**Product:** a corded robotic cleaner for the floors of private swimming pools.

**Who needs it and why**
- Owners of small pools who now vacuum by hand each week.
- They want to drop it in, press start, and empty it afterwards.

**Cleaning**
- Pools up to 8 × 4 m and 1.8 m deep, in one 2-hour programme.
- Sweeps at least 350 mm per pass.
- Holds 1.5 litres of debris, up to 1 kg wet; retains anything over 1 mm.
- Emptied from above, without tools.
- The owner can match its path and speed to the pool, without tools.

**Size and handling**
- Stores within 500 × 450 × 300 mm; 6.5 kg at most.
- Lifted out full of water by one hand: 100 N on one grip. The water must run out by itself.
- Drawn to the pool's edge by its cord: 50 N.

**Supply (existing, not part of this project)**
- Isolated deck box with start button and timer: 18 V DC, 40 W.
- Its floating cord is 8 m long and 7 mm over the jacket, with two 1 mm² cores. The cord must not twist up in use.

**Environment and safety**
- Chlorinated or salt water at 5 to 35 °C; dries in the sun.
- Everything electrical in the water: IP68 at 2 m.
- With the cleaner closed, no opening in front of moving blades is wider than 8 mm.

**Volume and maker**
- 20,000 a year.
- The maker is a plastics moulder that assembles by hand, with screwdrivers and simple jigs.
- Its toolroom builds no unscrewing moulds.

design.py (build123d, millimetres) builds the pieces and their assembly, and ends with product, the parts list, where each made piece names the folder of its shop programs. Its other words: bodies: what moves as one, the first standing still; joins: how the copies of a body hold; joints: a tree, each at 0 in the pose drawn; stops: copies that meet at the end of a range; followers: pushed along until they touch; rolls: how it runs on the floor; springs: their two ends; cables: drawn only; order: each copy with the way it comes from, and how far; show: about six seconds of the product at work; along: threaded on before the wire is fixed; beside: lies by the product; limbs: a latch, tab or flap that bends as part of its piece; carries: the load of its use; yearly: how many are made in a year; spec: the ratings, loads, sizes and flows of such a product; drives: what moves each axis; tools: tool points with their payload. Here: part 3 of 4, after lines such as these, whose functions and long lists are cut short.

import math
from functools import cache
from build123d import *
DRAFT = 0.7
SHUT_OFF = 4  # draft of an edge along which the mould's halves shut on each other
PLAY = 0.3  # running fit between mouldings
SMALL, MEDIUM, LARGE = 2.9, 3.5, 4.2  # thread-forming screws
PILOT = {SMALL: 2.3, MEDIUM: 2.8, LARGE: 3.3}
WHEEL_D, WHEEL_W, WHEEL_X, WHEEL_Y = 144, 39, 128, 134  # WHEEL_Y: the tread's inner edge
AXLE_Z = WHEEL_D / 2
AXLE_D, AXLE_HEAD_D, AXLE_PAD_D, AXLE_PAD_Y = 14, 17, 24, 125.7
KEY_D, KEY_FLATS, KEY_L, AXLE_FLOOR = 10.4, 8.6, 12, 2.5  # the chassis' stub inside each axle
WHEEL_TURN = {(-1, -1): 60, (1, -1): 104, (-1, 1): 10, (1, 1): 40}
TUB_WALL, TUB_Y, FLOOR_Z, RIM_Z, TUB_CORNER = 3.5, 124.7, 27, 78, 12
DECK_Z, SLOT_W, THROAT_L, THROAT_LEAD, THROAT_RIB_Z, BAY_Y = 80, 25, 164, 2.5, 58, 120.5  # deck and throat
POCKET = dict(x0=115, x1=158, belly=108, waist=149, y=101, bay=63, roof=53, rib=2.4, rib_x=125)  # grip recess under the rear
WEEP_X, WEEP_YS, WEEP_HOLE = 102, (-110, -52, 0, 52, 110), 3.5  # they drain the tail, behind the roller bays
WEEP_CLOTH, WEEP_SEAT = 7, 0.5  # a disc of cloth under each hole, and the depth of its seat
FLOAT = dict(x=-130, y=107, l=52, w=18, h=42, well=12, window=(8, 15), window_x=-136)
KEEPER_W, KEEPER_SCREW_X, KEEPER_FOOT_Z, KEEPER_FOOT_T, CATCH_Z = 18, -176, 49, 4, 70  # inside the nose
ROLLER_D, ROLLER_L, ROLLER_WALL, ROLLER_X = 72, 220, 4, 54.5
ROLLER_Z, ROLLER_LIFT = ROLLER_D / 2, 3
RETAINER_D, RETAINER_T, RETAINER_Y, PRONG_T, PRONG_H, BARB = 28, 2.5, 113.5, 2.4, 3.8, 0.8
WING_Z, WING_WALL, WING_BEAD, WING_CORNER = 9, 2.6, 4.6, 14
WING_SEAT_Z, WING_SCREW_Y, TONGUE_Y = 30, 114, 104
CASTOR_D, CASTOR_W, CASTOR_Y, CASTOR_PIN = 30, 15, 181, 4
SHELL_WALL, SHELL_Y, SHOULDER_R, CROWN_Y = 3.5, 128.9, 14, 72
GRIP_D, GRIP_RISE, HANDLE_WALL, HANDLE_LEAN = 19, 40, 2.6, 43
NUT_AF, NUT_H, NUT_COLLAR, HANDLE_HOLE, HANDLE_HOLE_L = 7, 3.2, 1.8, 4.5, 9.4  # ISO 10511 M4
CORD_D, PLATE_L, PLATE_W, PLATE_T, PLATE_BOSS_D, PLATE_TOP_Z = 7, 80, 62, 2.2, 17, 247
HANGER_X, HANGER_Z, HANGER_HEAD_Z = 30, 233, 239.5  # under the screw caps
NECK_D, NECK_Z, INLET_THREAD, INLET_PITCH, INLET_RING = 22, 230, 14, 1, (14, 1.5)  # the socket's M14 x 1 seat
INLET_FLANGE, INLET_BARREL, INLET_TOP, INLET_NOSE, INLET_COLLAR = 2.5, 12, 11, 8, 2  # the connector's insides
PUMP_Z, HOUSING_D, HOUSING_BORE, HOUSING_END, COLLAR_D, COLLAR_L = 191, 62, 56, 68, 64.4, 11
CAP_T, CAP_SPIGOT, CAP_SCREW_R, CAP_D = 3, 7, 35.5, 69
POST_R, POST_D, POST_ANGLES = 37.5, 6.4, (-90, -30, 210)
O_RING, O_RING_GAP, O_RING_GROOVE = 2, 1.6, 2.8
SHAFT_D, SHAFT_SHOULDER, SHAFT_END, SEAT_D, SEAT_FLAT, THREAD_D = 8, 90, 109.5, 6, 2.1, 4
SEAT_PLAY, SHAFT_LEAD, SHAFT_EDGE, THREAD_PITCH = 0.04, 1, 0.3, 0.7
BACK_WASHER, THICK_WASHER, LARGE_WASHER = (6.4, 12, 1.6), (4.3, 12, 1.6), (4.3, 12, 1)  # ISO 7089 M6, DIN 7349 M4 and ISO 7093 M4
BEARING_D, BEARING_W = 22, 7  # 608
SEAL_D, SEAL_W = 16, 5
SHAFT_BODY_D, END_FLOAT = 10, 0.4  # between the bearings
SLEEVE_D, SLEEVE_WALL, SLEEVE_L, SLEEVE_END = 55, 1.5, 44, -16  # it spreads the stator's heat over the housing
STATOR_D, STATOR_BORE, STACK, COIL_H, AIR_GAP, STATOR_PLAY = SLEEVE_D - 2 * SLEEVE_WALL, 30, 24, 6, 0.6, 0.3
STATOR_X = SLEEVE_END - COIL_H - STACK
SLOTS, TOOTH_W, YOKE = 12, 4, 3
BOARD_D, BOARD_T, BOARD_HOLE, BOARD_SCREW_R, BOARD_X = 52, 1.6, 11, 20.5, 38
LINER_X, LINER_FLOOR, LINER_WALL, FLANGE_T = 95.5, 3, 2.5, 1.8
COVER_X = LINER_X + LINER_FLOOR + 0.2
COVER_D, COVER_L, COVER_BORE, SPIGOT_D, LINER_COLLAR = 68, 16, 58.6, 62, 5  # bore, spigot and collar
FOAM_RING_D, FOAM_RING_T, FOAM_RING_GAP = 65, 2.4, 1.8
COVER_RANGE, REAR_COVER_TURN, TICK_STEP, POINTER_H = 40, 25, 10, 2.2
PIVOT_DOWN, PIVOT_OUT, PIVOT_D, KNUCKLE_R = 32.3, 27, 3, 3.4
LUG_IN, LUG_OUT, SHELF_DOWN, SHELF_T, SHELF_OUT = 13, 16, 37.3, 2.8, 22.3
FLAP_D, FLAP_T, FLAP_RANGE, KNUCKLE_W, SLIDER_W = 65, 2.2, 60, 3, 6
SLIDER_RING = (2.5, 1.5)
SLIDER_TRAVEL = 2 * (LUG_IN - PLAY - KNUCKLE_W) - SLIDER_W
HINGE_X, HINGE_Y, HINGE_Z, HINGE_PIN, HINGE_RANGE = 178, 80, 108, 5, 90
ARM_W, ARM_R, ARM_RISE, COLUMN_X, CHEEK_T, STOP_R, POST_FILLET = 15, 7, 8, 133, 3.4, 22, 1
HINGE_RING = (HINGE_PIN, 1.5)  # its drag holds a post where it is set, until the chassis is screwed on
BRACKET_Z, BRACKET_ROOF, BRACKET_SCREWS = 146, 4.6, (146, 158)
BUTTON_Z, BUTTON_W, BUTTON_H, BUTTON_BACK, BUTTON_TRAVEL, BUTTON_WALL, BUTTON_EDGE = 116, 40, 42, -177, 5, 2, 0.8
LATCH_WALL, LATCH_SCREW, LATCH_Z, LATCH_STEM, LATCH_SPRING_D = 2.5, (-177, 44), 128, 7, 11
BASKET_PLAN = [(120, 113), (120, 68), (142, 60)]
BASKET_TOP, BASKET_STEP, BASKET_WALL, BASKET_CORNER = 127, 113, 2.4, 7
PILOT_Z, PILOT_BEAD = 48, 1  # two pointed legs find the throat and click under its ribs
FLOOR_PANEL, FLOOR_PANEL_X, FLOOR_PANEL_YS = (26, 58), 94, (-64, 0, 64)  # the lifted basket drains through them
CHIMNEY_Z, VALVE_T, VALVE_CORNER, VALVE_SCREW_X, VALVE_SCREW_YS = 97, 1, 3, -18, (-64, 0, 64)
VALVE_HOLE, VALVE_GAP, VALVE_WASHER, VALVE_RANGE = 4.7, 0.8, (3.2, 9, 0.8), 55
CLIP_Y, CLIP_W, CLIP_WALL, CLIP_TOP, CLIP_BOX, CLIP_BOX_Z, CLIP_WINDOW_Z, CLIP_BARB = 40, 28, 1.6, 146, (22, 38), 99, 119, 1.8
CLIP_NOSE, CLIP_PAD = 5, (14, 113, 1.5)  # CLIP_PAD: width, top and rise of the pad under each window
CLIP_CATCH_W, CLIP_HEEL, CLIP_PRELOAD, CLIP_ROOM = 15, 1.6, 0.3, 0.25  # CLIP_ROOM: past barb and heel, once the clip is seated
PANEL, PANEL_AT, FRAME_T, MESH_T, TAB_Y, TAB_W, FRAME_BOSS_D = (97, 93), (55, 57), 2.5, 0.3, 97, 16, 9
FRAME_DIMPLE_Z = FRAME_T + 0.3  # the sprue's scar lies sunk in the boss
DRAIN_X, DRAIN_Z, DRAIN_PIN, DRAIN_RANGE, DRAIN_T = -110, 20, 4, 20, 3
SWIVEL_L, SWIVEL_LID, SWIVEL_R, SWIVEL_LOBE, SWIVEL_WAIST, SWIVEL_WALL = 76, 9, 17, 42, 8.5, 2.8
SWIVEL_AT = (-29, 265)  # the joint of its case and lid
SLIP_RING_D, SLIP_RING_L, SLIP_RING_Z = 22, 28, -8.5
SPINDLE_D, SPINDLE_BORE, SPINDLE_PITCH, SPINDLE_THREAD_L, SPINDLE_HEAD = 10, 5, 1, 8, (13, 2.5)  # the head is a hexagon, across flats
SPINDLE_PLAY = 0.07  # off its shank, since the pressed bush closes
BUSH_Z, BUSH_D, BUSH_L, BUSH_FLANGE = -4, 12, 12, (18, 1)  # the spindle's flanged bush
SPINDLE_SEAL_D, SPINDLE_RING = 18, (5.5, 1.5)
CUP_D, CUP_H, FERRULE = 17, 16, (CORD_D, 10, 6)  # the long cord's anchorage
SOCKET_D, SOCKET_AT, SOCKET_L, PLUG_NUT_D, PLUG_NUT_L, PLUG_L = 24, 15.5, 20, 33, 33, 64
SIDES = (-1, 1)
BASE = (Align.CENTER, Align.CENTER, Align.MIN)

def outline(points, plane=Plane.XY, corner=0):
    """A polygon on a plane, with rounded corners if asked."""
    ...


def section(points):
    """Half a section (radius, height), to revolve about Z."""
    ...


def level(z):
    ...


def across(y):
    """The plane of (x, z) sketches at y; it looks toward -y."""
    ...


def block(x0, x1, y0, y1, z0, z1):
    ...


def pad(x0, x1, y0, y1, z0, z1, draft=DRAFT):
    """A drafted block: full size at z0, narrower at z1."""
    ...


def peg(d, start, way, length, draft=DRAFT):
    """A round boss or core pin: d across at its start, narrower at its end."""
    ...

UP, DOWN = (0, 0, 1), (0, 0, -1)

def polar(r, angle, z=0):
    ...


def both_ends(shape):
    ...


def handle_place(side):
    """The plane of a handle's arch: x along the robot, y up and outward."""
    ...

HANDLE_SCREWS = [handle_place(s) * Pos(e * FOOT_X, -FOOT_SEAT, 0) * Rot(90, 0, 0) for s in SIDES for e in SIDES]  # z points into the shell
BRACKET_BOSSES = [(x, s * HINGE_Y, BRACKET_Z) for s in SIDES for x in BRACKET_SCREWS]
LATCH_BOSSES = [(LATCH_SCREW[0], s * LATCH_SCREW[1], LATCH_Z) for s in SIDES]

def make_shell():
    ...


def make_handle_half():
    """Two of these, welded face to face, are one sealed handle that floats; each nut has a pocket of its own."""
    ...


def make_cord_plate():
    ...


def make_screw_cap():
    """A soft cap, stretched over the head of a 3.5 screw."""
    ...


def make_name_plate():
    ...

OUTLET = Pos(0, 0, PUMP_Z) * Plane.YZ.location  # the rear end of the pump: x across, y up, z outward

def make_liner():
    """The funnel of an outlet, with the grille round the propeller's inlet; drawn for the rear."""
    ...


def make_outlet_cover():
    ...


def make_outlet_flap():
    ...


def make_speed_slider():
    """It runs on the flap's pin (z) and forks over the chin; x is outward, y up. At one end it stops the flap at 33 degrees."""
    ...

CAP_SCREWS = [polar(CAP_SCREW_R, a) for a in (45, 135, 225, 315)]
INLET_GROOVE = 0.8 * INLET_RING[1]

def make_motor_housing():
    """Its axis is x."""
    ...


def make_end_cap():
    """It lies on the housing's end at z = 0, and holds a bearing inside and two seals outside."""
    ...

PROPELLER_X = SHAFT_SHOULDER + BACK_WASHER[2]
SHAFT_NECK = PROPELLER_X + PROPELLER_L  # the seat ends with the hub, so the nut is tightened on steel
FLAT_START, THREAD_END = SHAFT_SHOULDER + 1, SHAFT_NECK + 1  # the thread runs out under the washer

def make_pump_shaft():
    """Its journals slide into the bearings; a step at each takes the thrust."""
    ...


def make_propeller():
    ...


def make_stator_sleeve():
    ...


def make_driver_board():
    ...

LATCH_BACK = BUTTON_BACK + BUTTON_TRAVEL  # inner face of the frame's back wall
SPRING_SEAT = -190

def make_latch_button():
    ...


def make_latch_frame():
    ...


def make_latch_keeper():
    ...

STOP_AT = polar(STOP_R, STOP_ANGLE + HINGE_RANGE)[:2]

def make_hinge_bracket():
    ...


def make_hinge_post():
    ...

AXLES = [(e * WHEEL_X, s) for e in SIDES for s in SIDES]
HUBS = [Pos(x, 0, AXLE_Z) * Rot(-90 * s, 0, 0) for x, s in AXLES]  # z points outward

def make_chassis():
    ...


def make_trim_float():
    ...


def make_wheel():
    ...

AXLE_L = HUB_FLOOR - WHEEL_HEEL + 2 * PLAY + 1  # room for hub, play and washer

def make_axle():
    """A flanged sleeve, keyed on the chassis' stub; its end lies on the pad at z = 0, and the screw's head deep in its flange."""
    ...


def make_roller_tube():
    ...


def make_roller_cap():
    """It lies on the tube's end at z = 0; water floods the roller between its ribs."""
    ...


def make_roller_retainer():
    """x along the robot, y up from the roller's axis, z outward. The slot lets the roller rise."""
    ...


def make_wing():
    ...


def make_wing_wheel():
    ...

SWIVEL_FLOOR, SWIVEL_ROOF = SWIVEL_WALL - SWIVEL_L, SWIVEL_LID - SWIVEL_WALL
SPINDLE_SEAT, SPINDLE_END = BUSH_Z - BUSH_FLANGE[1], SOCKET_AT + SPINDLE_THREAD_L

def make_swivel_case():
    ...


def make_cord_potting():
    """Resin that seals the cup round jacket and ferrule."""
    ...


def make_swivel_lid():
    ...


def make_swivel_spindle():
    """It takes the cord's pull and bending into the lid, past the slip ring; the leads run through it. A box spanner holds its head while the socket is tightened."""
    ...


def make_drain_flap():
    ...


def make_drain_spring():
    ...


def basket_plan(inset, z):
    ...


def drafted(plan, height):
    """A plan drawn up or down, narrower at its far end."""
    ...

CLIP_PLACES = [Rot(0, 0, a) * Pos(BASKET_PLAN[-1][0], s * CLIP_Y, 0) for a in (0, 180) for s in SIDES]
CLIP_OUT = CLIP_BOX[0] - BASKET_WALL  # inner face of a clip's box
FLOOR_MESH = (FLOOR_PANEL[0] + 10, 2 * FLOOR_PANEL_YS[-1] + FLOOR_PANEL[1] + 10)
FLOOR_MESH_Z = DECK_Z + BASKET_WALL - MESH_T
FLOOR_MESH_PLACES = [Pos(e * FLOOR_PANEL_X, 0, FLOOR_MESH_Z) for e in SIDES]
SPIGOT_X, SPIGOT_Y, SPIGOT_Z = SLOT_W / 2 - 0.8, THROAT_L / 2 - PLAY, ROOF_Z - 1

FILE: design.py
def heel_recess():
    """In a clip's box, it bares the underside of the basket's step."""
    half, top = CLIP_BOX[1] / 2 - BASKET_WALL - 0.6, BASKET_STEP - BASKET_WALL
    return pad(-CLIP_HEEL - 0.6, CLIP_OUT, -half - 1, half + 1, CLIP_BOX_Z, top) & pad(-CLIP_OUT, 1.2, -half, half, CLIP_BOX_Z, top, SHUT_OFF)


def basket_pilot():
    """The spigot's end wall runs on down to a point, with a bead on its outer face."""
    x, y, w, rib, top = SPIGOT_X - 0.1, SPIGOT_Y, BASKET_WALL, THROAT_RIB_Z, SPIGOT_Z
    side = [(y - w, top), (y - 0.1, top), (y - 0.3, rib + 0.5), (y + PILOT_BEAD, rib - 0.8), (y + PILOT_BEAD, rib - 1.3), (y - w + 1.5, PILOT_Z), (y - w + 0.35, PILOT_Z)]
    front = [(x, top), (x - 0.2, rib + 4), (3, PILOT_Z)]
    return Solid.extrude(outline(side, Plane.YZ.offset(-x)), (2 * x, 0, 0)) & Solid.extrude(outline(front + [(-u, v) for u, v in front[::-1]], across(0)), (0, THROAT_L, 0))


def basket_as_fitted():
    w, depth = BASKET_WALL, BASKET_TOP - BASKET_STEP
    with BuildPart() as basket:
        add([drafted(basket_plan(0, BASKET_TOP), -depth - w), drafted(basket_plan(w, BASKET_STEP), DECK_Z - BASKET_STEP)])
        with Locations(*CLIP_PLACES):
            add(pad(-w - 1, CLIP_BOX[0], -CLIP_BOX[1] / 2, CLIP_BOX[1] / 2, BASKET_TOP, CLIP_BOX_Z))
            add(pad(CLIP_BOX[0] - 1.5, CLIP_BOX[0] + CLIP_PAD[2], -CLIP_PAD[0] / 2, CLIP_PAD[0] / 2, CLIP_PAD[1], CLIP_BOX_Z))
        add([drafted(basket_plan(w, BASKET_TOP), -depth), drafted(basket_plan(2 * w, BASKET_STEP), DECK_Z + w - BASKET_STEP)], mode=Mode.SUBTRACT)
        with Locations(*CLIP_PLACES):
            add(pad(0, CLIP_OUT, w - CLIP_BOX[1] / 2, CLIP_BOX[1] / 2 - w, BASKET_TOP, CLIP_BOX_Z), mode=Mode.SUBTRACT)
            add([block(CLIP_OUT - 1, CLIP_BOX[0] + 1, -CLIP_CATCH_W / 2 - 0.5, CLIP_CATCH_W / 2 + 0.5, CLIP_WINDOW_Z - 2, CLIP_WINDOW_Z + 2), heel_recess()], mode=Mode.SUBTRACT)
        with BuildSketch(level(DECK_Z)):
            with Locations(*[(e * FLOOR_PANEL_X, y) for e in SIDES for y in FLOOR_PANEL_YS]):
                RectangleRounded(*FLOOR_PANEL, 3)
        extrude(amount=w, mode=Mode.SUBTRACT)
        add([place * make_floor_mesh() for place in FLOOR_MESH_PLACES], mode=Mode.SUBTRACT)
        add([block(e * 110, e * 125, s * TAB_Y - TAB_W / 2 - PLAY, s * TAB_Y + TAB_W / 2 + PLAY, BASKET_TOP - FRAME_T, BASKET_TOP) for e in SIDES for s in SIDES], mode=Mode.SUBTRACT)
        # the inlet: a spigot in the chassis' throat, and a chimney that keeps the dirt in
        x, y = SPIGOT_X, SPIGOT_Y
        add([pad(-x, x, -y, y, DECK_Z, SPIGOT_Z), pad(-x, x, -y, y, DECK_Z, CHIMNEY_Z)])
        add(pad(w - x, x - w, w - y, y - w, SPIGOT_Z, CHIMNEY_Z), mode=Mode.SUBTRACT)
        add(both_ends(basket_pilot()))
        for y in VALVE_SCREW_YS:
            add(peg(6.4, (VALVE_SCREW_X, y, CHIMNEY_Z), DOWN, CHIMNEY_Z - DECK_Z - 1, -DRAFT))
            add(peg(VALVE_HOLE - 0.2, (VALVE_SCREW_X, y, CHIMNEY_Z), UP, VALVE_GAP))  # the washer seats on it
            add(peg(PILOT[SMALL], (VALVE_SCREW_X, y, CHIMNEY_Z + VALVE_GAP), DOWN, CHIMNEY_Z - DECK_Z - w, 0.5), mode=Mode.SUBTRACT)
    return basket.part


def make_basket():
    """The cloth of its floor lies at z = 0."""
    with BuildPart() as basket:
        with Locations((0, 0, -FLOOR_MESH_Z)):
            add(basket_as_fitted())
    return basket.part


VALVE_PLAN = (VALVE_SCREW_X - 5, SLOT_W / 2 + 1.5, THROAT_L / 2 + 2)


def make_inlet_flap():
    x0, x1, y = VALVE_PLAN
    with BuildPart() as flap:
        with BuildSketch():
            add(outline([(x0, -y), (x1, -y), (x1, y), (x0, y)], corner=VALVE_CORNER))
            with Locations(*[(VALVE_SCREW_X, at) for at in VALVE_SCREW_YS]):
                Circle(VALVE_HOLE / 2, mode=Mode.SUBTRACT)
        extrude(amount=VALVE_T)
    return flap.part


MESH = (2 * PANEL_AT[0] + PANEL[0] + 12, 2 * PANEL_AT[1] + PANEL[1] + 9)
MESH_Z, MESH_CORNER = BASKET_TOP - FRAME_T, 6


def make_screen_frame():
    """The cloth lies in it at z = 0."""
    foot = BASKET_STEP - MESH_Z
    with BuildPart() as frame:
        add(drafted(basket_plan(BASKET_WALL + 0.15, FRAME_T), foot - FRAME_T))
        add(drafted(basket_plan(BASKET_WALL + 2.4, foot), -foot), mode=Mode.SUBTRACT)
        with BuildSketch():
            with GridLocations(2 * (BASKET_PLAN[0][0] + 0.5), 2 * TAB_Y, 2, 2):
                RectangleRounded(13, TAB_W, 2)
        extrude(amount=FRAME_T)
        with BuildSketch():
            with GridLocations(2 * PANEL_AT[0], 2 * PANEL_AT[1], 2, 2):
                RectangleRounded(*PANEL, 6)
        extrude(amount=FRAME_T, mode=Mode.SUBTRACT)
        add(make_screen_mesh(), mode=Mode.SUBTRACT)
        revolve(section([(0, FRAME_T), (FRAME_BOSS_D / 2, FRAME_T), (FRAME_BOSS_D / 2 - 0.6, FRAME_T + 1), (2, FRAME_T + 1), (1.5, FRAME_DIMPLE_Z), (0, FRAME_DIMPLE_Z)]), Axis.Z)
    return frame.part


def cloth(length, width):
    """Nylon cloth with 0.59 openings, drawn as a plain sheet"""
    with BuildPart(mode=Mode.PRIVATE) as mesh:
        with BuildSketch():
            RectangleRounded(length, width, MESH_CORNER)
        extrude(amount=MESH_T)
    return mesh.part


def make_screen_mesh():
    return cloth(*MESH)


def make_floor_mesh():
    return cloth(*FLOOR_MESH)


def make_weep_mesh():
    """The same cloth, cut to a disc."""
    with BuildPart() as mesh:
        Cylinder(WEEP_CLOTH / 2, MESH_T, align=BASE)
    return mesh.part


def make_lid_clip():
    """A U spring whose outer leg locks in the basket's box. Its inner leg spans from under the basket's step to over the screen, so a pull on the screen doesn't open the U."""
    t, out, top, step = CLIP_WALL, CLIP_OUT - 0.35, BASKET_TOP, BASKET_STEP - BASKET_WALL - CLIP_ROOM
    inner, catch, lip = -CLIP_PRELOAD, CLIP_WINDOW_Z + 2 - CLIP_ROOM, CLIP_TOP - 2
    r = (out - inner) / 2
    bend = CLIP_BOX_Z + r
    with BuildPart() as clip:
        with BuildSketch(across(0)):
            add(outline([(out - t, bend - 0.3), (out, bend - 0.3), (out, top), (out + 2, top), (out + 2, top + t), (out - t, top + t)]))
            add(outline([(inner, bend - 0.3), (inner + t, bend - 0.3), (inner + t, top + t), (t + 0.2 - CLIP_NOSE, top + t), (t - 0.6, CLIP_TOP), (-0.7, CLIP_TOP), (-1.8, lip), (-1, lip),
                         (-CLIP_NOSE, top + 1), (-CLIP_NOSE, top), (inner, top)]))  # the screen's edge slides down a ramp of 76 degrees
        extrude(amount=CLIP_W / 2, both=True, taper=1)
        half, thin = CLIP_W / 2, CLIP_W / 2 * math.tan(math.radians(1))
        leg = [(inner, 0), (inner + thin, half), (inner + t - thin, half), (inner + t, 0), (inner + t - thin, -half), (inner + thin, -half)]
        revolve(outline(leg, level(bend)), Axis((inner + r, 0, bend), (0, -1, 0)), 180)
        with BuildSketch(across(0)):  # barb and heel
            add(outline([(out - 0.5, catch - 3.6), (out, catch - 3.6), (out + CLIP_BARB, catch - 0.6), (out + CLIP_BARB, catch), (out - 0.5, catch)]))
            add(outline([(inner + 0.8, step), (-CLIP_HEEL, step), (-CLIP_HEEL, step - 0.8), (inner + 0.8, step - 4.4)]))
        extrude(amount=CLIP_CATCH_W / 2, both=True, taper=0.55)
    return clip.part


# ---- Bought parts
def pan_screw(d, length, head_d, head_h, tip):
    with BuildPart() as screw:
        revolve(section([(0, -length), (d / 2 - tip / 2, -length), (d / 2, tip - length), (d / 2, 0), (head_d / 2, 0), (head_d / 2, 0.58 * head_h), (0.34 * head_d, head_h), (0, head_h)]), Axis.Z)
        add([block(-u * d, u * d, -v * d, v * d, head_h / 2, head_h) for u, v in ((0.5, 0.1), (0.1, 0.5))], mode=Mode.SUBTRACT)
    return screw.part


def tapping_screw(d, length):
    return pan_screw(d, length, 1.9 * d, 0.83 * d, 0.8 * d)


def ring(bore, outside, width):
    with BuildPart() as part:
        revolve(section([(bore / 2, 0), (outside / 2, 0), (outside / 2, width), (bore / 2, width)]), Axis.Z)
    return part.part


def nut(d, flats, height, collar=0):
    with BuildPart() as part:
        with BuildSketch():
            RegularPolygon(flats / 2, 6, major_radius=False)
        extrude(amount=height)
        if collar:
            Cylinder(flats / 2 - 0.3, height + collar, align=BASE)
        Cylinder(d / 2, height + collar, align=BASE, mode=Mode.SUBTRACT)
    return part.part


def dowel(d, length):
    with BuildPart() as pin:
        Cylinder(d / 2, length, align=BASE)
        chamfer(edges().filter_by(GeomType.CIRCLE), d / 10)
    return pin.part


def o_ring(bore, cord):
    with BuildPart() as part:
        Torus((bore + cord) / 2, cord / 2)
    return part.part


def lip_seal(bore, outside):
    r, out, w = bore / 2, outside / 2, SEAL_W
    with BuildPart() as seal:
        revolve(section([(r + 1, 0), (out - 0.3, 0), (out, 0.5), (out, w - 0.5), (out - 0.3, w), (out - 1.1, w), (out - 1.1, 1.4), (r + 1.6, 1.4), (r + 1.8, w - 1), (r + 1.1, w - 0.3), (r, 0.72 * w), (r + 0.9, 1.4)]), Axis.Z)
    return seal.part


def stator_slot(liner):
    """The room between two teeth, less the slot's insulation."""
    ends = [(r, r * math.tan(math.pi / SLOTS) - TOOTH_W / 2 - liner) for r in (STATOR_BORE / 2 + 1.5 + liner, STATOR_D / 2 - YOKE - liner)]
    return outline(ends + [(u, -v) for u, v in ends[::-1]])


def make_stator():
    with BuildPart() as stack:
        add(ring(STATOR_BORE, STATOR_D - STATOR_PLAY, STACK))
        with BuildSketch():
            with PolarLocations(0, SLOTS):
                add([stator_slot(0), outline([(STATOR_BORE / 2 + u, v) for u, v in ((-1, -0.8), (2, -0.8), (2, 0.8), (-1, 0.8))])])
        extrude(amount=STACK, mode=Mode.SUBTRACT)
    return stack.part


def make_windings():
    outer, inner = STATOR_D / 2 - YOKE + 0.5, STATOR_BORE / 2 + 1.3
    with BuildPart() as coils:
        with BuildSketch():
            with PolarLocations(0, SLOTS):
                add(stator_slot(0.2))
        extrude(amount=STACK)
        for z, s in ((0, -1), (STACK, 1)):
            revolve(section([(inner, z), (outer, z), (outer, z + s * (COIL_H - 2)), (outer - 2, z + s * COIL_H), (inner + 2, z + s * COIL_H), (inner, z + s * (COIL_H - 2))]), Axis.Z)
        with PolarLocations((outer + inner) / 2, SLOTS):
            add([block(-6, 6, -0.5, 0.5, z, z + s * COIL_H) for z, s in ((-1, -1), (STACK + 1, 1))], mode=Mode.SUBTRACT)
    return coils.part


def make_hall_board():
    with BuildPart() as board:
        add(ring(STATOR_BORE + 1, STATOR_D - 7, 1.2))
        split(bisect_by=Plane.XZ)
        with PolarLocations(STATOR_BORE / 2 + 0.7, 3, -150, 180):
            add(block(-0.5, 0.5, -1.4, 1.4, 0.2 - COIL_H, 0.5))
    return board.part


def make_rotor():
    outer = STATOR_BORE / 2 - AIR_GAP
    with BuildPart() as rotor:
        add(ring(SHAFT_BODY_D + 0.04, 2 * outer, STACK + 4))
        with PolarLocations(outer, 8):
            Box(5, 0.5, STACK + 4, align=BASE, mode=Mode.SUBTRACT)  # between the magnets
    return rotor.part


LATCH_SPRING_L, LATCH_SPRING_WIRE = LATCH_BACK - SPRING_SEAT, 0.8


def make_latch_spring():
    with BuildPart() as spring:
        add(ring(LATCH_SPRING_D - 2 * LATCH_SPRING_WIRE, LATCH_SPRING_D, LATCH_SPRING_L))
    return spring.part


def make_swivel_bush():
    bore, (flange, t) = SPINDLE_D / 2 + 0.03, BUSH_FLANGE
    with BuildPart() as bush:
        revolve(section([(bore, 0), (flange / 2, 0), (flange / 2, t), (BUSH_D / 2, t), (BUSH_D / 2, BUSH_L - 0.5), (BUSH_D / 2 - 0.3, BUSH_L), (bore, BUSH_L)]), Axis.Z)
    return bush.part


def make_slip_ring_housing():
    r, bore = SLIP_RING_D / 2, SPINDLE_BORE / 2 + 0.05
    with BuildPart() as housing:
        revolve(section([(0, -SLIP_RING_L), (r, -SLIP_RING_L), (r, 0), (bore, 0), (bore, -3), (r - 3, -3), (r - 3, 3 - SLIP_RING_L), (0, 3 - SLIP_RING_L)]), Axis.Z)
    return housing.part


def make_slip_ring_rotor():
    """A plain drum, on a hollow stub for its leads."""
    r, drum, end = SPINDLE_BORE / 2 - 0.1, SLIP_RING_D / 2 - 3.2, 7
    with BuildPart() as rotor:
        revolve(section([(r - 0.7, 3.1 - SLIP_RING_L), (drum, 3.1 - SLIP_RING_L), (drum, -3.1), (r, -3.1), (r, end - 0.3), (r - 0.3, end), (r - 0.7, end)]), Axis.Z)
    return rotor.part


def make_pump_socket():
    """It is screwed into the housing's neck at z = 0; its leads are sealed in."""
    with BuildPart() as socket:
        with BuildSketch():
            RegularPolygon(19 / 2, 6, major_radius=False)
        extrude(amount=INLET_FLANGE)
        add([peg(INLET_THREAD, (0, 0, 0), DOWN, 8, 0), peg(INLET_BARREL, (0, 0, 0), UP, INLET_TOP, 0)])
        add(peg(INLET_NOSE + 0.1, (0, 0, INLET_TOP), DOWN, INLET_NOSE + 0.5, 0), mode=Mode.SUBTRACT)
        add([peg(1.5, (0, s * 1.8, INLET_TOP - INLET_NOSE - 0.5), UP, 6, 0) for s in SIDES])
        add(block(INLET_NOSE / 2 - 0.8, INLET_NOSE / 2 + 0.5, -0.6, 0.6, 0, INLET_TOP))  # key
    return socket.part


def make_pump_plug():
    """Moulded onto the cord: nose, collar and neck."""
    with BuildPart() as plug:
        add([peg(INLET_NOSE, (0, 0, INLET_TOP), DOWN, INLET_NOSE, 0), peg(INLET_BARREL - 1.2, (0, 0, INLET_TOP), UP, INLET_COLLAR, 0), peg(CORD_D + 1.5, (0, 0, INLET_TOP), UP, PLATE_TOP_Z - NECK_Z - INLET_TOP, 0)])
        add([peg(1.5, (0, s * 1.8, INLET_TOP - INLET_NOSE), UP, 7, 0) for s in SIDES], mode=Mode.SUBTRACT)
        add(block(INLET_NOSE / 2 - 0.9, INLET_NOSE, -0.7, 0.7, 0, INLET_TOP), mode=Mode.SUBTRACT)
    return plug.part


def make_pump_nut():
    """It draws the plug's collar onto the socket, and shows as the boss on the cord plate."""
    r, thread, neck, top, collar = PLATE_BOSS_D / 2, INLET_BARREL / 2, CORD_D / 2 + 0.9, PLATE_TOP_Z - NECK_Z, INLET_TOP + INLET_COLLAR
    with BuildPart() as cap_nut:
        revolve(section([(thread, INLET_FLANGE + 1), (r, INLET_FLANGE + 1), (r, top - 6), (r - 0.6, top - 3.5), (r - 2.5, top), (neck, top), (neck, collar), (thread, collar)]), Axis.Z)
        with PolarLocations(0, 2, 30):
            add(block(0, r, -0.8, 0.8, top - 1.8, top), mode=Mode.SUBTRACT)  # for a slotted key
    return cap_nut.part


PLUG_NOSE = (14, 8, 9)


def plug_nose(grow, z):
    """Two cut corners are its key."""
    x, y = PLUG_NOSE[0] / 2 + grow, PLUG_NOSE[1] / 2 + grow
    return outline([(-x, -y), (x, -y), (x, y - 2), (x - 2, y), (2 - x, y), (-x, y - 2)], level(z))


def make_socket():
    with BuildPart() as socket:
        revolve(section([(0, 0), (SOCKET_D / 2 + 1, 0), (SOCKET_D / 2 + 1, 4), (SOCKET_D / 2, 4), (SOCKET_D / 2, SOCKET_L), (0, SOCKET_L)]), Axis.Z)
        add(block(-3, 3, 0, SOCKET_D / 2 + 4, 0, 4))  # finger lug
        add([peg(SPINDLE_D, (0, 0, 0), UP, SPINDLE_THREAD_L, 0), peg(SPINDLE_RING[0] + 2 * SPINDLE_RING[1] + 0.1, (0, 0, 0), UP, SPINDLE_THREAD_L + 0.8 * SPINDLE_RING[1], 0)], mode=Mode.SUBTRACT)
        extrude(plug_nose(0.1, SOCKET_L), -PLUG_NOSE[2] - 0.5, mode=Mode.SUBTRACT)
        add([peg(2.4, (s * 3.5, 0, SOCKET_L - PLUG_NOSE[2] - 0.5), UP, 7, 0) for s in SIDES])
    return socket.part


def make_plug():
    """The cord's moulded end: nose, collar, body and ribbed strain relief."""
    relief = [(r, z + dz) for z in range(42, PLUG_L - 4, 6) for r, dz in ((5.6, 0), (5.6, 4), (4.8, 4), (4.8, 6))]
    with BuildPart() as plug:
        revolve(section([(0, 0), (SOCKET_D / 2 - 1, 0), (SOCKET_D / 2 - 1, 4), (9.5, 4), (9.5, 24), (6.5, 42), *relief, (4.5, PLUG_L), (0, PLUG_L)]), Axis.Z)
        extrude(plug_nose(0, 0), -PLUG_NOSE[2])
        add([peg(2.4, (s * 3.5, 0, -PLUG_NOSE[2]), UP, 8, 0) for s in SIDES], mode=Mode.SUBTRACT)
    return plug.part


def make_plug_nut():
    r, top = PLUG_NUT_D / 2, PLUG_NUT_L - 12
    with BuildPart() as hand_nut:
        revolve(section([(SOCKET_D / 2, -12), (r, -12), (r, -4), (r - 2, -3), (r - 3.5, top), (9.8, top), (9.8, 4), (SOCKET_D / 2, 4)]), Axis.Z)
        with PolarLocations(r, 18):
            add(block(-1.2, 1, -1.2, 1.2, -12, -3), mode=Mode.SUBTRACT)
        with PolarLocations(r - 4, 6):
            add(block(0, 3.2, -1.2, 1.2, -3.5, top - 1))
    return hand_nut.part


# ---- Places
ENDS = [Rot(0, 0, 180), Rot(0, 0, 0)]  # front, rear
PUMP_ENDS = [end * OUTLET for end in ENDS]
CAPS = [end * Pos(0, 0, HOUSING_END) for end in PUMP_ENDS]
COVERS = [end * Pos(0, 0, COVER_X) * Rot(0, 0, turn) for end, turn in zip(PUMP_ENDS, (0, REAR_COVER_TURN))]
PIVOTS = [cover * Plane((0, -PIVOT_DOWN, PIVOT_OUT), (0, 0, 1), (-1, 0, 0)).location for cover in COVERS]
SHAFT = PUMP_ENDS[1]
SHAFT_ENDS = [SHAFT, SHAFT * Rot(180, 0, 0)]
BOARD = SHAFT * Pos(0, 0, BOARD_X) * Rot(0, 0, 180)  # its sockets face the housing's rear mouth
INLET = Pos(0, 0, NECK_Z)
ROLLER_ENDS = [Plane((e * ROLLER_X, 0, ROLLER_Z), (-s, 0, 0), (0, s, 0)).location for e in SIDES for s in SIDES]
WINGS = ENDS
HINGES = [Pos(HINGE_X, s * HINGE_Y, HINGE_Z) for s in SIDES]
ALONG_X, ALONG_Y, FLIP = Rot(0, 90, 0), Rot(-90, 0, 0), Rot(180, 0, 0)
SWIVEL = Pos(*SWIVEL_AT, SWIVEL_R) * Plane.YZ.location
DRAIN_SPRING = Pos(DRAIN_X, -25, DRAIN_Z)
STEM_END = Pos(LATCH_BACK + LATCH_WALL, 0, BUTTON_Z) * ALONG_X


if __name__ == "__main__":
    wheel, axle, handle_half, liner, end_cap, propeller = make_wheel(), make_axle(), make_handle_half(), make_liner(), make_end_cap(), make_propeller()
    cover, flap, slider, screw_cap = make_outlet_cover(), make_outlet_flap(), make_speed_slider(), make_screw_cap()

    tube, roller_cap, retainer, wing, wing_wheel = make_roller_tube(), make_roller_cap(), make_roller_retainer(), make_wing(), make_wing_wheel()
    bracket, post, lid_clip, seal = make_hinge_bracket(), make_hinge_post(), make_lid_clip(), lip_seal(SHAFT_D, SEAL_D)
    small, medium, long, large = tapping_screw(SMALL, 9.5), tapping_screw(MEDIUM, 13), tapping_screw(MEDIUM, 16), tapping_screw(LARGE, 16)
    assembly = Compound(children=[
        make_chassis(),  # Chassis-1
        *[Pos(WEEP_X, y, FLOOR_Z + WEEP_SEAT - MESH_T) * make_weep_mesh() for y in WEEP_YS],  # Weep mesh
        *[hub * Pos(0, 0, WHEEL_Y) * Rot(0, 0, -s * WHEEL_TURN[x // WHEEL_X, s]) * wheel for hub, (x, s) in zip(HUBS, AXLES)],  # Wheel
        *[hub * Pos(0, 0, AXLE_PAD_Y) * axle for hub in HUBS],  # Axle
        *[hub * Pos(0, 0, AXLE_PAD_Y + AXLE_L - 1) * ring(AXLE_D + 0.1, 20, 1) for hub in HUBS],  # Wheel shim
        *[hub * Pos(0, 0, AXLE_PAD_Y + KEY_L + AXLE_FLOOR) * large for hub in HUBS],  # Axle screw
        *[end * tube for end in ROLLER_ENDS[::2]],  # Roller tube
        *[end * Pos(0, 0, ROLLER_L / 2) * roller_cap for end in ROLLER_ENDS],  # Roller cap
        *[end * Pos(0, 0, RETAINER_Y) * retainer for end in ROLLER_ENDS],  # Roller retainer
        *[place * wing for place in WINGS],  # Suction wing
        *[place * Pos(0, CASTOR_Y, CASTOR_D / 2) * ALONG_Y * wing_wheel for place in WINGS],  # Wing wheel
        *[place * Pos(0, CASTOR_Y - 12, CASTOR_D / 2) * ALONG_Y * dowel(CASTOR_PIN, 26) for place in WINGS],  # Wing pin
        *[place * Pos(0, WING_SCREW_Y, WING_SEAT_Z - WING_WALL - 0.4) * FLIP * medium for place in WINGS],  # Wing screw
        Pos(DRAIN_X, 0, DRAIN_Z) * make_drain_flap(),  # Drain flap-1
        Pos(DRAIN_X, -32, DRAIN_Z) * ALONG_Y * dowel(DRAIN_PIN, 55),  # Drain pin-1
        DRAIN_SPRING * make_drain_spring(),  # Drain spring-1
        Pos(FLOAT["x"], FLOAT["y"], FLOOR_Z + TUB_WALL) * make_trim_float(),  # Trim float-1
        make_latch_keeper(),  # Latch keeper-1
        Pos(KEEPER_SCREW_X, 0, KEEPER_FOOT_Z + KEEPER_FOOT_T) * medium,  # Keeper screw-1
        Pos(0, 0, FLOOR_MESH_Z) * make_basket(),  # Basket-1
        *[place * make_floor_mesh() for place in FLOOR_MESH_PLACES],  # Floor mesh
        Pos(0, 0, CHIMNEY_Z) * make_inlet_flap(),  # Inlet flap-1
        *[Pos(VALVE_SCREW_X, y, CHIMNEY_Z + VALVE_GAP) * ring(*VALVE_WASHER) for y in VALVE_SCREW_YS],  # Inlet flap washer
        *[Pos(VALVE_SCREW_X, y, CHIMNEY_Z + VALVE_GAP + VALVE_WASHER[2]) * small for y in VALVE_SCREW_YS],  # Inlet flap screw
        Pos(0, 0, MESH_Z) * make_screen_frame(),  # Screen frame-1
        Pos(0, 0, MESH_Z) * make_screen_mesh(),  # Filter mesh-1
        *[place * lid_clip for place in CLIP_PLACES],  # Lid clip
        *[place * post for place in HINGES],  # Hinge post
        *[place * Pos(0, ARM_W / 2 - 1, 0) * ALONG_Y * o_ring(*HINGE_RING) for place in HINGES],  # Hinge O-ring
        *[Pos(COLUMN_X, s * HINGE_Y, POCKET["roof"]) * FLIP * large for s in SIDES],  # Post screw
        *[place * bracket for place in HINGES],  # Hinge bracket
        *[place * Pos(0, -11, 0) * ALONG_Y * dowel(HINGE_PIN, 22) for place in HINGES],  # Hinge pin
        *[place * Pos(STOP_AT[0], -11, STOP_AT[1]) * ALONG_Y * dowel(HINGE_PIN, 22) for place in HINGES],  # Stop pin
        *[Pos(*at) * Pos(0, 0, -BRACKET_ROOF) * FLIP * medium for at in BRACKET_BOSSES],  # Bracket screw
        make_shell(),  # Shell-1
        make_name_plate(),  # Name plate-1
        *[handle_place(s) * Rot(0, turn, 0) * handle_half for s in SIDES for turn in (0, 180)],  # Handle half
        *[place * Pos(0, 0, -HANDLE_WALL - 0.05) * FLIP * Rot(0, 0, 30) * nut(4, NUT_AF, NUT_H, NUT_COLLAR) for place in HANDLE_SCREWS],  # Handle nut
        *[place * Pos(0, 0, SHELL_WALL) * pan_screw(4, 12, 8, 3.1, 0.5) for place in HANDLE_SCREWS],  # Handle screw
        make_latch_button(),  # Latch button-1
        make_latch_frame(),  # Latch frame-1
        Pos(SPRING_SEAT, 0, BUTTON_Z) * ALONG_X * make_latch_spring(),  # Latch spring-1
        STEM_END * ring(*LARGE_WASHER),  # Latch washer-1
        STEM_END * Pos(0, 0, LARGE_WASHER[2]) * medium,  # Stem screw-1
        *[Pos(*at) * Pos(0, 0, -3) * FLIP * medium for at in LATCH_BOSSES],  # Latch screw
        Pos(0, 0, PUMP_Z) * make_motor_housing(),  # Motor housing-1
        SHAFT * Pos(0, 0, SLEEVE_END - SLEEVE_L) * make_stator_sleeve(),  # Stator sleeve-1
        SHAFT * Pos(0, 0, STATOR_X) * make_stator(),  # Motor stator-1
        SHAFT * Pos(0, 0, STATOR_X) * make_windings(),  # Motor windings-1
        SHAFT * Pos(0, 0, STATOR_X + STACK + COIL_H) * make_hall_board(),  # Hall sensor board-1
        SHAFT * Pos(0, 0, STATOR_X - 2) * make_rotor(),  # Motor rotor-1
        SHAFT * make_pump_shaft(),  # Pump shaft-1
        *[cap * end_cap for cap in CAPS],  # End cap
        *[cap * Pos(0, 0, -BEARING_W) * ring(13, BEARING_D, BEARING_W) for cap in CAPS],  # Bearing outer ring
        *[cap * Pos(0, 0, -BEARING_W) * ring(SHAFT_D, 12.5, BEARING_W) for cap in CAPS],  # Bearing inner ring
        *[cap * Pos(0, 0, CAP_T + k * (SEAL_W + 0.5)) * seal for cap in CAPS for k in (0, 1)],  # Shaft seal
        *[cap * Pos(0, 0, -O_RING_GROOVE / 2) * o_ring(HOUSING_BORE, O_RING) for cap in CAPS],  # Housing O-ring
        *[cap * Pos(*at) * Pos(0, 0, CAP_T) * small for cap in CAPS for at in CAP_SCREWS],  # Cap screw
        BOARD * make_driver_board(),  # Driver board-1
        *[BOARD * Pos(s * BOARD_SCREW_R, 0, BOARD_T) * small for s in SIDES],  # Board screw
        *[end * Pos(0, 0, SHAFT_SHOULDER) * ring(*BACK_WASHER) for end in SHAFT_ENDS],  # Shoulder washer
        *[end * Pos(0, 0, PROPELLER_X) * propeller for end in SHAFT_ENDS],  # Propeller
        *[end * Pos(0, 0, SHAFT_NECK) * ring(*THICK_WASHER) for end in SHAFT_ENDS],  # Propeller washer
        *[end * Pos(0, 0, SHAFT_NECK + THICK_WASHER[2]) * nut(THREAD_D, NUT_AF, NUT_H, NUT_COLLAR) for end in SHAFT_ENDS],  # Propeller nut
        INLET * Pos(0, 0, -INLET_GROOVE / 2) * o_ring(*INLET_RING),  # Socket O-ring-1
        INLET * make_pump_socket(),  # Pump socket-1
        INLET * make_pump_plug(),  # Pump plug-1
        INLET * make_pump_nut(),  # Pump plug nut-1
        make_cord_plate(),  # Cord plate-1
        *[Pos(s * HANGER_X, 0, HANGER_HEAD_Z) * long for s in SIDES],  # Hanger screw
        *[Pos(s * HANGER_X, 0, HANGER_HEAD_Z) * screw_cap for s in SIDES],  # Screw cap
        *[end * liner for end in ENDS],  # Outlet liner
        *[end * Pos(*polar(POST_R, a, LINER_X + LINER_FLOOR)) * small for end in PUMP_ENDS for a in POST_ANGLES],  # Liner screw
        *[end * Pos(0, 0, COVER_X - FOAM_RING_GAP) * ring(SPIGOT_D, FOAM_RING_D, FOAM_RING_T) for end in PUMP_ENDS],  # Cover foam ring
        *[place * cover for place in COVERS],  # Outlet cover
        *[place * flap for place in COVERS],  # Outlet flap
        *[place * Pos(0, 0, -LUG_OUT) * dowel(PIVOT_D, 2 * LUG_OUT) for place in PIVOTS],  # Flap pin
        *[place * Pos(0, 0, -SLIDER_TRAVEL / 2) * slider for place in PIVOTS],  # Speed slider
        *[place * Pos(0, 0, -SLIDER_TRAVEL / 2) * o_ring(*SLIDER_RING) for place in PIVOTS],  # Slider O-ring
        SWIVEL * make_swivel_case(),  # Swivel case-1
        SWIVEL * Pos(0, 0, SWIVEL_FLOOR) * ring(*FERRULE),  # Cord ferrule-1
        SWIVEL * make_cord_potting(),  # Cord potting-1
        SWIVEL * make_swivel_lid(),  # Swivel lid-1
        SWIVEL * Pos(0, 0, SWIVEL_LID) * lip_seal(SPINDLE_D - SPINDLE_PLAY, SPINDLE_SEAL_D),  # Swivel seal-1
        SWIVEL * Pos(0, 0, SPINDLE_SEAT) * make_swivel_bush(),  # Swivel bush-1
        SWIVEL * make_swivel_spindle(),  # Swivel spindle-1
        SWIVEL * Pos(0, 0, SPINDLE_END + 0.4 * SPINDLE_RING[1]) * o_ring(*SPINDLE_RING),  # Spindle O-ring-1
        SWIVEL * Pos(0, 0, SLIP_RING_Z) * make_slip_ring_housing(),  # Slip ring housing-1
        SWIVEL * Pos(0, 0, SLIP_RING_Z) * make_slip_ring_rotor(),  # Slip ring rotor-1
        SWIVEL * Pos(0, 0, SOCKET_AT) * make_socket(),  # Cord socket-1
        SWIVEL * Pos(0, 0, SOCKET_AT + SOCKET_L) * make_plug(),  # Cord plug-1
        SWIVEL * Pos(0, 0, SOCKET_AT + SOCKET_L) * make_plug_nut(),  # Plug nut-1
    ])


BLACK, GREY, PALE, ORANGE = "#121417 plastic", "#b4b9ba plastic", "#c6cbc8 plastic", "#f0500f plastic"
ACETAL, STAINLESS = "acetal (POM)", "stainless steel 316"
MOTOR = "frameless brushless motor 52 x 24, 18 V 40 W, 0.11 N m at 2700 rpm, Hall sensors"
SLIP_RING, CONNECTOR = "capsule slip ring 22 x 28, two circuits 24 V 5 A", "keyed two-pin connector M24 x 2, IP68, 24 V 5 A"
INLET_SET = "keyed two-pin panel connector M12 x 1, IP68, 24 V 5 A"
MADE = {
    "Chassis": ("ABS", BLACK), "Shell": ("ABS", BLACK), "Handle half": ("ABS", BLACK), "Name plate": ("ABS", PALE), "Cord plate": ("ABS", PALE), "Screw cap": ("TPE", PALE),
    "Wheel": ("PVC", PALE), "Axle": (ACETAL, BLACK), "Roller tube": ("PVC", "#7cc04e plastic"), "Roller cap": ("PVC", "#101413 plastic"), "Roller retainer": (ACETAL, ORANGE),
    "Suction wing": ("ABS", BLACK), "Wing wheel": (ACETAL, "#e6e2c8 plastic"), "Drain flap": (ACETAL, BLACK), "Drain spring": ("stainless spring steel 301", "stainless steel"),
    "Trim float": ("foam", "white foam"), "Basket": ("PP", "#8b9190 plastic"), "Inlet flap": ("rubber EPDM", "black rubber"), "Screen frame": ("PP", "#1d2226 plastic"),
    "Filter mesh": ("fabric", "white fabric"), "Floor mesh": ("fabric", "white fabric"), "Weep mesh": ("fabric", "white fabric"), "Lid clip": (ACETAL, ORANGE), "Hinge post": (ACETAL, BLACK), "Hinge bracket": (ACETAL, BLACK),
    "Latch button": (ACETAL, PALE), "Latch frame": ("ABS", GREY), "Latch keeper": (ACETAL, PALE), "Latch spring": ("stainless steel 304", "stainless steel"),
    "Motor housing": ("PC", BLACK), "End cap": ("PBT-GF30", BLACK), "Pump shaft": (STAINLESS, "stainless steel"), "Propeller": ("PP-GF30", BLACK),
    "Driver board": ("FR4", "green"), "Stator sleeve": ("aluminium 6063-T6", "aluminium"),
    "Swivel case": ("ABS", PALE), "Swivel lid": ("ABS", PALE), "Swivel spindle": (STAINLESS, "stainless steel"),
    "Outlet liner": ("ABS", "#c4c8cc plastic"), "Outlet cover": ("PP", BLACK), "Outlet flap": ("PP", BLACK), "Speed slider": (ACETAL, "#e8431a plastic"),
}
STAINLESS_PARTS = {
    "Wheel shim": "shim ring DIN 988 14 x 20 x 1, A4", "Shoulder washer": "ISO7089 M6", "Propeller washer": "thick washer DIN 7349 M4, A4",
    **{f"{n} washer": f"large washer ISO 7093 {size}, A4" for n, size in (("Latch", "M4"), ("Inlet flap", "M3"))},
    "Axle screw": "TAPPING 4.2x16", "Post screw": "TAPPING 4.2x16", "Hanger screw": "TAPPING 3.5x16",
    **{f"{n} screw": "TAPPING 3.5x13" for n in ("Wing", "Keeper", "Bracket", "Stem", "Latch")},
    **{f"{n} screw": "TAPPING 2.9x9.5" for n in ("Inlet flap", "Cap", "Board", "Liner")},
    "Handle screw": "ISO7045 M4x12", "Handle nut": "ISO10511 M4", "Propeller nut": "ISO10511 M4",
    # Each pin is knurled 0.2 oversize only where it lies in the first hole of its way in; drawn plain
    **{f"{n} pin": f"knurled pin {size}, A4" for n, size in (("Wing", "4 x 26"), ("Drain", "4 x 55"), ("Hinge", "5 x 22"), ("Stop", "5 x 22"), ("Flap", "3 x 32"))},
}
pieces = {name: {"folder": name.lower().replace(" ", "_"), "material": material, "finish": finish} for name, (material, finish) in MADE.items()}
pieces |= {name: {"bought": size, "material": STAINLESS, "finish": "stainless steel"} for name, size in STAINLESS_PARTS.items()}
pieces |= {
    "Motor stator": {"bought": MOTOR, "material": "laminated silicon steel", "finish": "steel", "grams": 165},
    "Motor windings": {"bought": MOTOR, "material": "copper, potted", "finish": "copper", "grams": 115},
    "Hall sensor board": {"bought": MOTOR, "material": "glass-epoxy board", "finish": "green", "grams": 2},
    "Motor rotor": {"bought": MOTOR, "material": "steel with neodymium magnets", "finish": "nickel", "grams": 120},
    "Bearing outer ring": {"bought": "BEARING 608"},
    "Bearing inner ring": {"bought": "BEARING 608"},
    "Shaft seal": {"bought": "rotary shaft seal 8 x 16 x 5, type A, FKM, stainless spring, packed with waterproof grease", "material": "rubber FKM", "finish": "black rubber", "grams": 2},
    "Swivel seal": {"bought": "rotary shaft seal 10 x 18 x 5, type A, FKM, stainless spring, packed with waterproof grease", "material": "rubber FKM", "finish": "black rubber", "grams": 2},
    **{f"{name} O-ring": {"bought": f"ORING {bore}x{cord}", "material": "rubber EPDM"}
       for name, (bore, cord) in (("Housing", (HOUSING_BORE, O_RING)), ("Slider", SLIDER_RING), ("Hinge", HINGE_RING), ("Socket", INLET_RING), ("Spindle", SPINDLE_RING))},
    "Cover foam ring": {"bought": "soft closed-cell EPDM sponge ring 62 x 65 x 2.4, ASTM D1056 2A1 (14 to 35 kPa)", "material": "foam", "finish": "black foam", "grams": 0.2},
    "Swivel bush": {"bought": "flanged plain bush 10 x 12 x 12, flange 18 x 1", "material": ACETAL, "finish": "white plastic", "grams": 0.8},
    "Cord ferrule": {"bought": "crimp ferrule 7 x 10 x 6", "material": "tinned copper", "finish": "steel", "grams": 2},
    "Cord potting": {"bought": "two-part polyurethane potting resin", "material": "polyurethane resin", "finish": BLACK, "grams": 1.5},
    "Pump socket": {"bought": INLET_SET + ", with 120 mm leads and JST VH plug", "material": "PA66 with gold pins", "finish": BLACK, "grams": 7,
                    "threads": [{"male": True, "d": INLET_THREAD, "pitch": INLET_PITCH, "from": [0, 0, -8], "to": [0, 0, 0]},
                                {"male": True, "d": INLET_BARREL, "pitch": INLET_PITCH, "from": [0, 0, INLET_TOP], "to": [0, 0, INLET_FLANGE]}]},
    "Pump plug": {"bought": INLET_SET + ", moulded on the floating cord", "material": "PVC", "finish": PALE, "grams": 2},
    "Pump plug nut": {"bought": INLET_SET + ", captive on the cord", "material": "PA66", "finish": PALE, "grams": 2,
                      "threads": [{"male": False, "d": INLET_BARREL, "pitch": INLET_PITCH, "from": [0, 0, INLET_FLANGE + 1], "to": [0, 0, INLET_TOP + INLET_COLLAR]}]},
    "Slip ring housing": {"bought": SLIP_RING, "material": "polycarbonate with gold brushes", "finish": BLACK, "grams": 14},
    "Slip ring rotor": {"bought": SLIP_RING, "material": "stainless steel 316 with gold rings", "finish": "stainless steel", "grams": 12},
    "Cord socket": {"bought": CONNECTOR, "material": "PA6", "finish": PALE, "grams": 10},
    "Cord plug": {"bought": CONNECTOR + ", on 3 m of floating cord 2 x 1 mm2", "material": "PVC", "finish": PALE, "grams": 130},
    "Plug nut": {"bought": CONNECTOR, "material": "PA6", "finish": BLACK, "grams": 14,
                 "threads": [{"male": False, "d": SOCKET_D, "pitch": 2, "from": [0, 0, -12], "to": [0, 0, 0]}]},
}
pieces["Cord socket"]["threads"] = [{"male": True, "d": SOCKET_D, "pitch": 2, "from": [0, 0, SOCKET_L], "to": [0, 0, 5]},
                                    {"male": False, "d": SPINDLE_D, "pitch": SPINDLE_PITCH, "from": [0, 0, 0], "to": [0, 0, SPINDLE_THREAD_L]}]
pieces["Swivel spindle"]["threads"] = [{"male": True, "d": SPINDLE_D, "pitch": SPINDLE_PITCH, "from": [0, 0, SPINDLE_END], "to": [0, 0, SOCKET_AT - 1]}]
pieces["Motor housing"]["threads"] = [{"male": False, "d": INLET_THREAD, "pitch": INLET_PITCH, "from": [0, 0, NECK_Z - PUMP_Z], "to": [0, 0, HOUSING_BORE / 2]}]
pieces["Lid clip"]["flexible"] = pieces["Drain spring"]["flexible"] = True
pieces["Pump shaft"]["threads"] = [{"male": True, "d": THREAD_D, "pitch": THREAD_PITCH, "from": [0, 0, s * SHAFT_END], "to": [0, 0, s * THREAD_END]} for s in SIDES]


def copies(name, *numbers):
    return [f"{name}-{n}" for n in numbers]


def every(name, count):
    return copies(name, *range(1, count + 1))


def spot(place, *at):
    return [round(v, 3) for v in (place * Pos(*at or (0, 0, 0))).position]


def way(place, *along):
    return [round(b - a, 4) for a, b in zip(place.position, (place * Pos(*along or UP)).position)]


def hinge(name, on, place, **more):
    return {"name": name, "type": "hinge", "on": on, "moves": name, "at": spot(place), "axis": way(place), **more}


def put(names, source=None, travel=30, **more):
    return {"put": names if isinstance(names, list) else [names], **({"from": list(source), "travel": travel} if source else {}), **more}


WHEELS = ["front left wheel", "front right wheel", "rear left wheel", "rear right wheel"]
END_NAMES, SIDE_NAMES = ["front", "rear"], ["left", "right"]
bodies = {
    "chassis": ["Chassis-1"],
    **{name: [f"Wheel-{k}"] for k, name in enumerate(WHEELS, 1)},
    **{f"{end} roller": [f"Roller tube-{k}", *copies("Roller cap", 2 * k - 1, 2 * k)] for k, end in enumerate(END_NAMES, 1)},
    **{f"{side} wing wheel": [f"Wing wheel-{k}"] for k, side in enumerate(SIDE_NAMES, 1)},
    "drain flap": ["Drain flap-1"],
    "basket": ["Basket-1", *every("Floor mesh", 2), "Inlet flap-1", *every("Inlet flap washer", 3), *every("Inlet flap screw", 3), "Screen frame-1", "Filter mesh-1", *every("Lid clip", 4)],
    "shell": ["Shell-1", "Name plate-1", "Latch frame-1", "Latch spring-1", "Motor housing-1", "Stator sleeve-1", "Motor stator-1", "Motor windings-1", "Hall sensor board-1", "Driver board-1",
              "Socket O-ring-1", "Pump socket-1", "Pump plug-1", "Pump plug nut-1", "Cord plate-1",
              *(c for name in ("Hinge bracket", "Hinge pin", "Stop pin", "Latch screw", "End cap", "Bearing outer ring", "Housing O-ring", "Board screw", "Hanger screw", "Screw cap", "Outlet liner", "Cover foam ring") for c in every(name, 2)),
              *(c for name in ("Bracket screw", "Handle half", "Handle nut", "Handle screw", "Shaft seal") for c in every(name, 4)), *every("Liner screw", 6), *every("Cap screw", 8)],
    "swivel": ["Slip ring rotor-1", "Swivel spindle-1", "Spindle O-ring-1", "Cord socket-1", "Cord plug-1", "Plug nut-1"],
    "latch": ["Latch button-1", "Latch washer-1", "Stem screw-1"],
    "pump": ["Pump shaft-1", "Motor rotor-1", *(c for name in ("Bearing inner ring", "Shoulder washer", "Propeller", "Propeller washer", "Propeller nut") for c in every(name, 2))],
    **{f"{end} cover": [f"Outlet cover-{k}", f"Flap pin-{k}"] for k, end in enumerate(END_NAMES, 1)},
    **{f"{end} flap": [f"Outlet flap-{k}"] for k, end in enumerate(END_NAMES, 1)},
    **{f"{end} slider": [f"Speed slider-{k}", f"Slider O-ring-{k}"] for k, end in enumerate(END_NAMES, 1)},
}
joints = [
    *(hinge(name, "chassis", Pos(x, s * WHEEL_Y, AXLE_Z) * ALONG_Y) for name, (x, s) in zip(WHEELS, AXLES)),
    *({"name": f"{end} roller", "type": "turn-slide", "on": "chassis", "moves": f"{end} roller", "at": [e * ROLLER_X, 0, ROLLER_Z], "axis": UP, "about": [0, 1, 0],
       "range": {"slide": [0, ROLLER_LIFT]}, "holds_by": "load"} for end, e in zip(END_NAMES, SIDES)),
    *(hinge(f"{side} wing wheel", "chassis", Pos(0, s * CASTOR_Y, CASTOR_D / 2) * ALONG_Y) for side, s in zip(SIDE_NAMES, SIDES)),
    hinge("drain flap", "chassis", Pos(DRAIN_X, 0, DRAIN_Z) * Rot(90, 0, 0), range=[0, DRAIN_RANGE]),
    hinge("shell", "chassis", Pos(HINGE_X, 0, HINGE_Z) * ALONG_Y, range=[0, HINGE_RANGE], after={"latch": BUTTON_TRAVEL}, holds_by="hand"),  # past 70 degrees its weight keeps it open
    {"name": "latch", "type": "slide", "on": "shell", "moves": "latch", "at": [BUTTON_BACK, 0, BUTTON_Z], "axis": [1, 0, 0], "range": [0, BUTTON_TRAVEL]},
    {"name": "basket", "type": "slide", "on": "chassis", "moves": "basket", "at": [0, 0, DECK_Z], "axis": [0, 0, 1], "range": [0, 90], "comes_out": True, "holds_by": "hand",
     "after": {"latch": BUTTON_TRAVEL, "shell": HINGE_RANGE}},
    hinge("pump", "shell", SHAFT),
    hinge("swivel", "chassis", SWIVEL),
]
stops = [
    {"joint": "shell", "at": 0, "between": ["Shell-1", "Chassis-1"]},
    {"joint": "shell", "at": HINGE_RANGE, "between": ["Stop pin-1", "Hinge post-1"]},
    {"joint": "latch", "at": 0, "between": ["Latch washer-1", "Latch frame-1"]},
    {"joint": "latch", "at": BUTTON_TRAVEL, "between": ["Latch button-1", "Latch frame-1"]},
    {"joint": "basket", "at": 0, "between": ["Basket-1", "Chassis-1"]},
    *({"joint": "drain flap", "at": at, "between": ["Drain flap-1", "Chassis-1"]} for at in (0, DRAIN_RANGE)),
]
for k, (end, cover_place, pivot, turn) in enumerate(zip(END_NAMES, COVERS, PIVOTS, (0, REAR_COVER_TURN)), 1):
    reach = [-COVER_RANGE - turn, COVER_RANGE - turn]
    joints += [
        hinge(f"{end} cover", "shell", cover_place, range=reach, holds_by=[f"Cover foam ring-{k}", f"Outlet cover-{k}"]),
        hinge(f"{end} flap", f"{end} cover", pivot * FLIP, range=[0, FLAP_RANGE], holds_by="load"),
        {"name": f"{end} slider", "type": "slide", "on": f"{end} cover", "moves": f"{end} slider", "at": spot(pivot), "axis": way(pivot), "range": [0, SLIDER_TRAVEL], "holds_by": [f"Slider O-ring-{k}", f"Flap pin-{k}"]},
    ]
    stops += [{"joint": f"{end} cover", "at": at, "between": [f"Outlet cover-{k}", f"Outlet liner-{k}"]} for at in reach]
    stops += [{"joint": f"{end} flap", "at": at, "between": [f"Outlet flap-{k}", f"Outlet cover-{k}"]} for at in (0, FLAP_RANGE)]
    stops += [{"joint": f"{end} slider", "at": at, "between": [f"Speed slider-{k}", f"Outlet flap-{k}"]} for at in (0, SLIDER_TRAVEL)]

joins = [
    ["Name plate-1", "Shell-1", "glue"], ["Trim float-1", "Chassis-1", "press"], ["Drain pin-1", "Chassis-1", "press"], ["Filter mesh-1", "Screen frame-1", "overmould"],
    ["Swivel lid-1", "Swivel case-1", "weld"], ["Swivel seal-1", "Swivel lid-1", "press"], ["Swivel bush-1", "Swivel lid-1", "press"], ["Slip ring housing-1", "Swivel lid-1", "glue"], ["Slip ring rotor-1", "Swivel spindle-1", "glue"],  # elastic polyurethane on the rotor, for the spindle's play
    ["Cord potting-1", "Swivel case-1", "glue"], ["Cord ferrule-1", "Cord potting-1", "glue"], *([f"Floor mesh-{k}", "Basket-1", "overmould"] for k in (1, 2)), ["Stator sleeve-1", "Motor housing-1", "glue"],
    ["Basket-1", "Chassis-1", "snap"], ["Motor stator-1", "Stator sleeve-1", "glue"], ["Outlet cover-1", "Outlet liner-1", "snap"], ["Outlet cover-2", "Outlet liner-2", "snap"], ["Motor rotor-1", "Pump shaft-1", "glue"],
    *([f"Roller cap-{k}", f"Roller tube-{(k + 1) // 2}", "glue"] for k in range(1, 5)),
    *([f"Roller retainer-{k}", "Chassis-1", "snap"] for k in range(1, 5)),
    *([f"Weep mesh-{k}", "Chassis-1", "glue"] for k in range(1, 6)),
    *([f"Lid clip-{k}", "Basket-1", "snap"] for k in range(1, 5)),
    *([f"Shaft seal-{k}", f"End cap-{(k + 1) // 2}", "press"] for k in range(1, 5)),
    *([f"Handle half-{k}", f"Handle half-{k + 1}", "weld"] for k in (1, 3)),
    *([f"{a}-{k}", f"{b}-{k}", "press"] for k in (1, 2) for a, b in (("Wing pin", "Suction wing"), ("Hinge pin", "Hinge bracket"), ("Stop pin", "Hinge bracket"), ("Flap pin", "Outlet cover"), ("Bearing outer ring", "End cap"), ("Screw cap", "Hanger screw"))),
]

FORE, AFT, LEFT, RIGHT = (-1, 0, 0), (1, 0, 0), (0, -1, 0), (0, 1, 0)
ENDWAYS, SIDEWAYS = [(1, FORE, AFT), (2, AFT, FORE)], [(1, LEFT, RIGHT), (2, RIGHT, LEFT)]  # copy, outward, inward
order = [
    *({"group": f"cap {k}", "steps": [
        put(f"End cap-{k}"), put(copies("Bearing outer ring", k) + copies("Bearing inner ring", k), inward), put(f"Shaft seal-{2 * k - 1}", outward), put(f"Shaft seal-{2 * k}", outward),
        put(f"Housing O-ring-{k}", inward)]} for k, outward, inward in ENDWAYS),
    {"group": "rotor", "steps": [put("Pump shaft-1"), put("Motor rotor-1", FORE, 120)]},
    {"group": "stator", "steps": [put("Stator sleeve-1"), put(["Motor stator-1", "Motor windings-1", "Hall sensor board-1"], AFT, 50)]},
    {"group": "pump", "steps": [  # the three plugs go onto the board through the open rear mouth, before cap and shaft
        put("Motor housing-1"), put("@stator", FORE, 70), put("Socket O-ring-1", UP), put("Pump socket-1", UP), put("Driver board-1", AFT, 50), put(every("Board screw", 2), AFT, 50),
        put("@cap 2", AFT), put(copies("Cap screw", 5, 6, 7, 8), AFT), put("@rotor", FORE, 200), put("@cap 1", FORE, 70), put(copies("Cap screw", 1, 2, 3, 4), FORE),
        *(put(f"{name}-{k}", end) for k, end in ((1, AFT), (2, FORE)) for name in ("Shoulder washer", "Propeller", "Propeller washer", "Propeller nut"))]},
    *({"group": f"post {k}", "steps": [put(f"Hinge post-{k}"), put(f"Hinge O-ring-{k}", RIGHT)]} for k in (1, 2)),
    *({"group": f"handle {k}", "steps": [put(f"Handle half-{2 * k}"), put(copies("Handle nut", 2 * k - 1, 2 * k), way(handle_place(s))), put(f"Handle half-{2 * k - 1}", way(handle_place(s)))]} for k, s in enumerate(SIDES, 1)),
    {"group": "latch", "steps": [put("Latch button-1"), put("Latch spring-1", AFT), put("Latch frame-1", AFT), put("Latch washer-1", AFT), put("Stem screw-1", AFT)]},
    *({"group": f"slider {k}", "steps": [put(f"Speed slider-{k}"), put(f"Slider O-ring-{k}", way(PIVOTS[k - 1], 0, -1, 0))]} for k in (1, 2)),
    *({"group": f"outlet {k}", "steps": [put(f"Outlet cover-{k}"), put(f"@slider {k}", outward), put(f"Outlet flap-{k}", way(COVERS[k - 1], 0, 0.6, 0.8)), put(f"Flap pin-{k}", way(PIVOTS[k - 1]), 40), put(f"Cover foam ring-{k}", inward)]} for k, outward, inward in ENDWAYS),
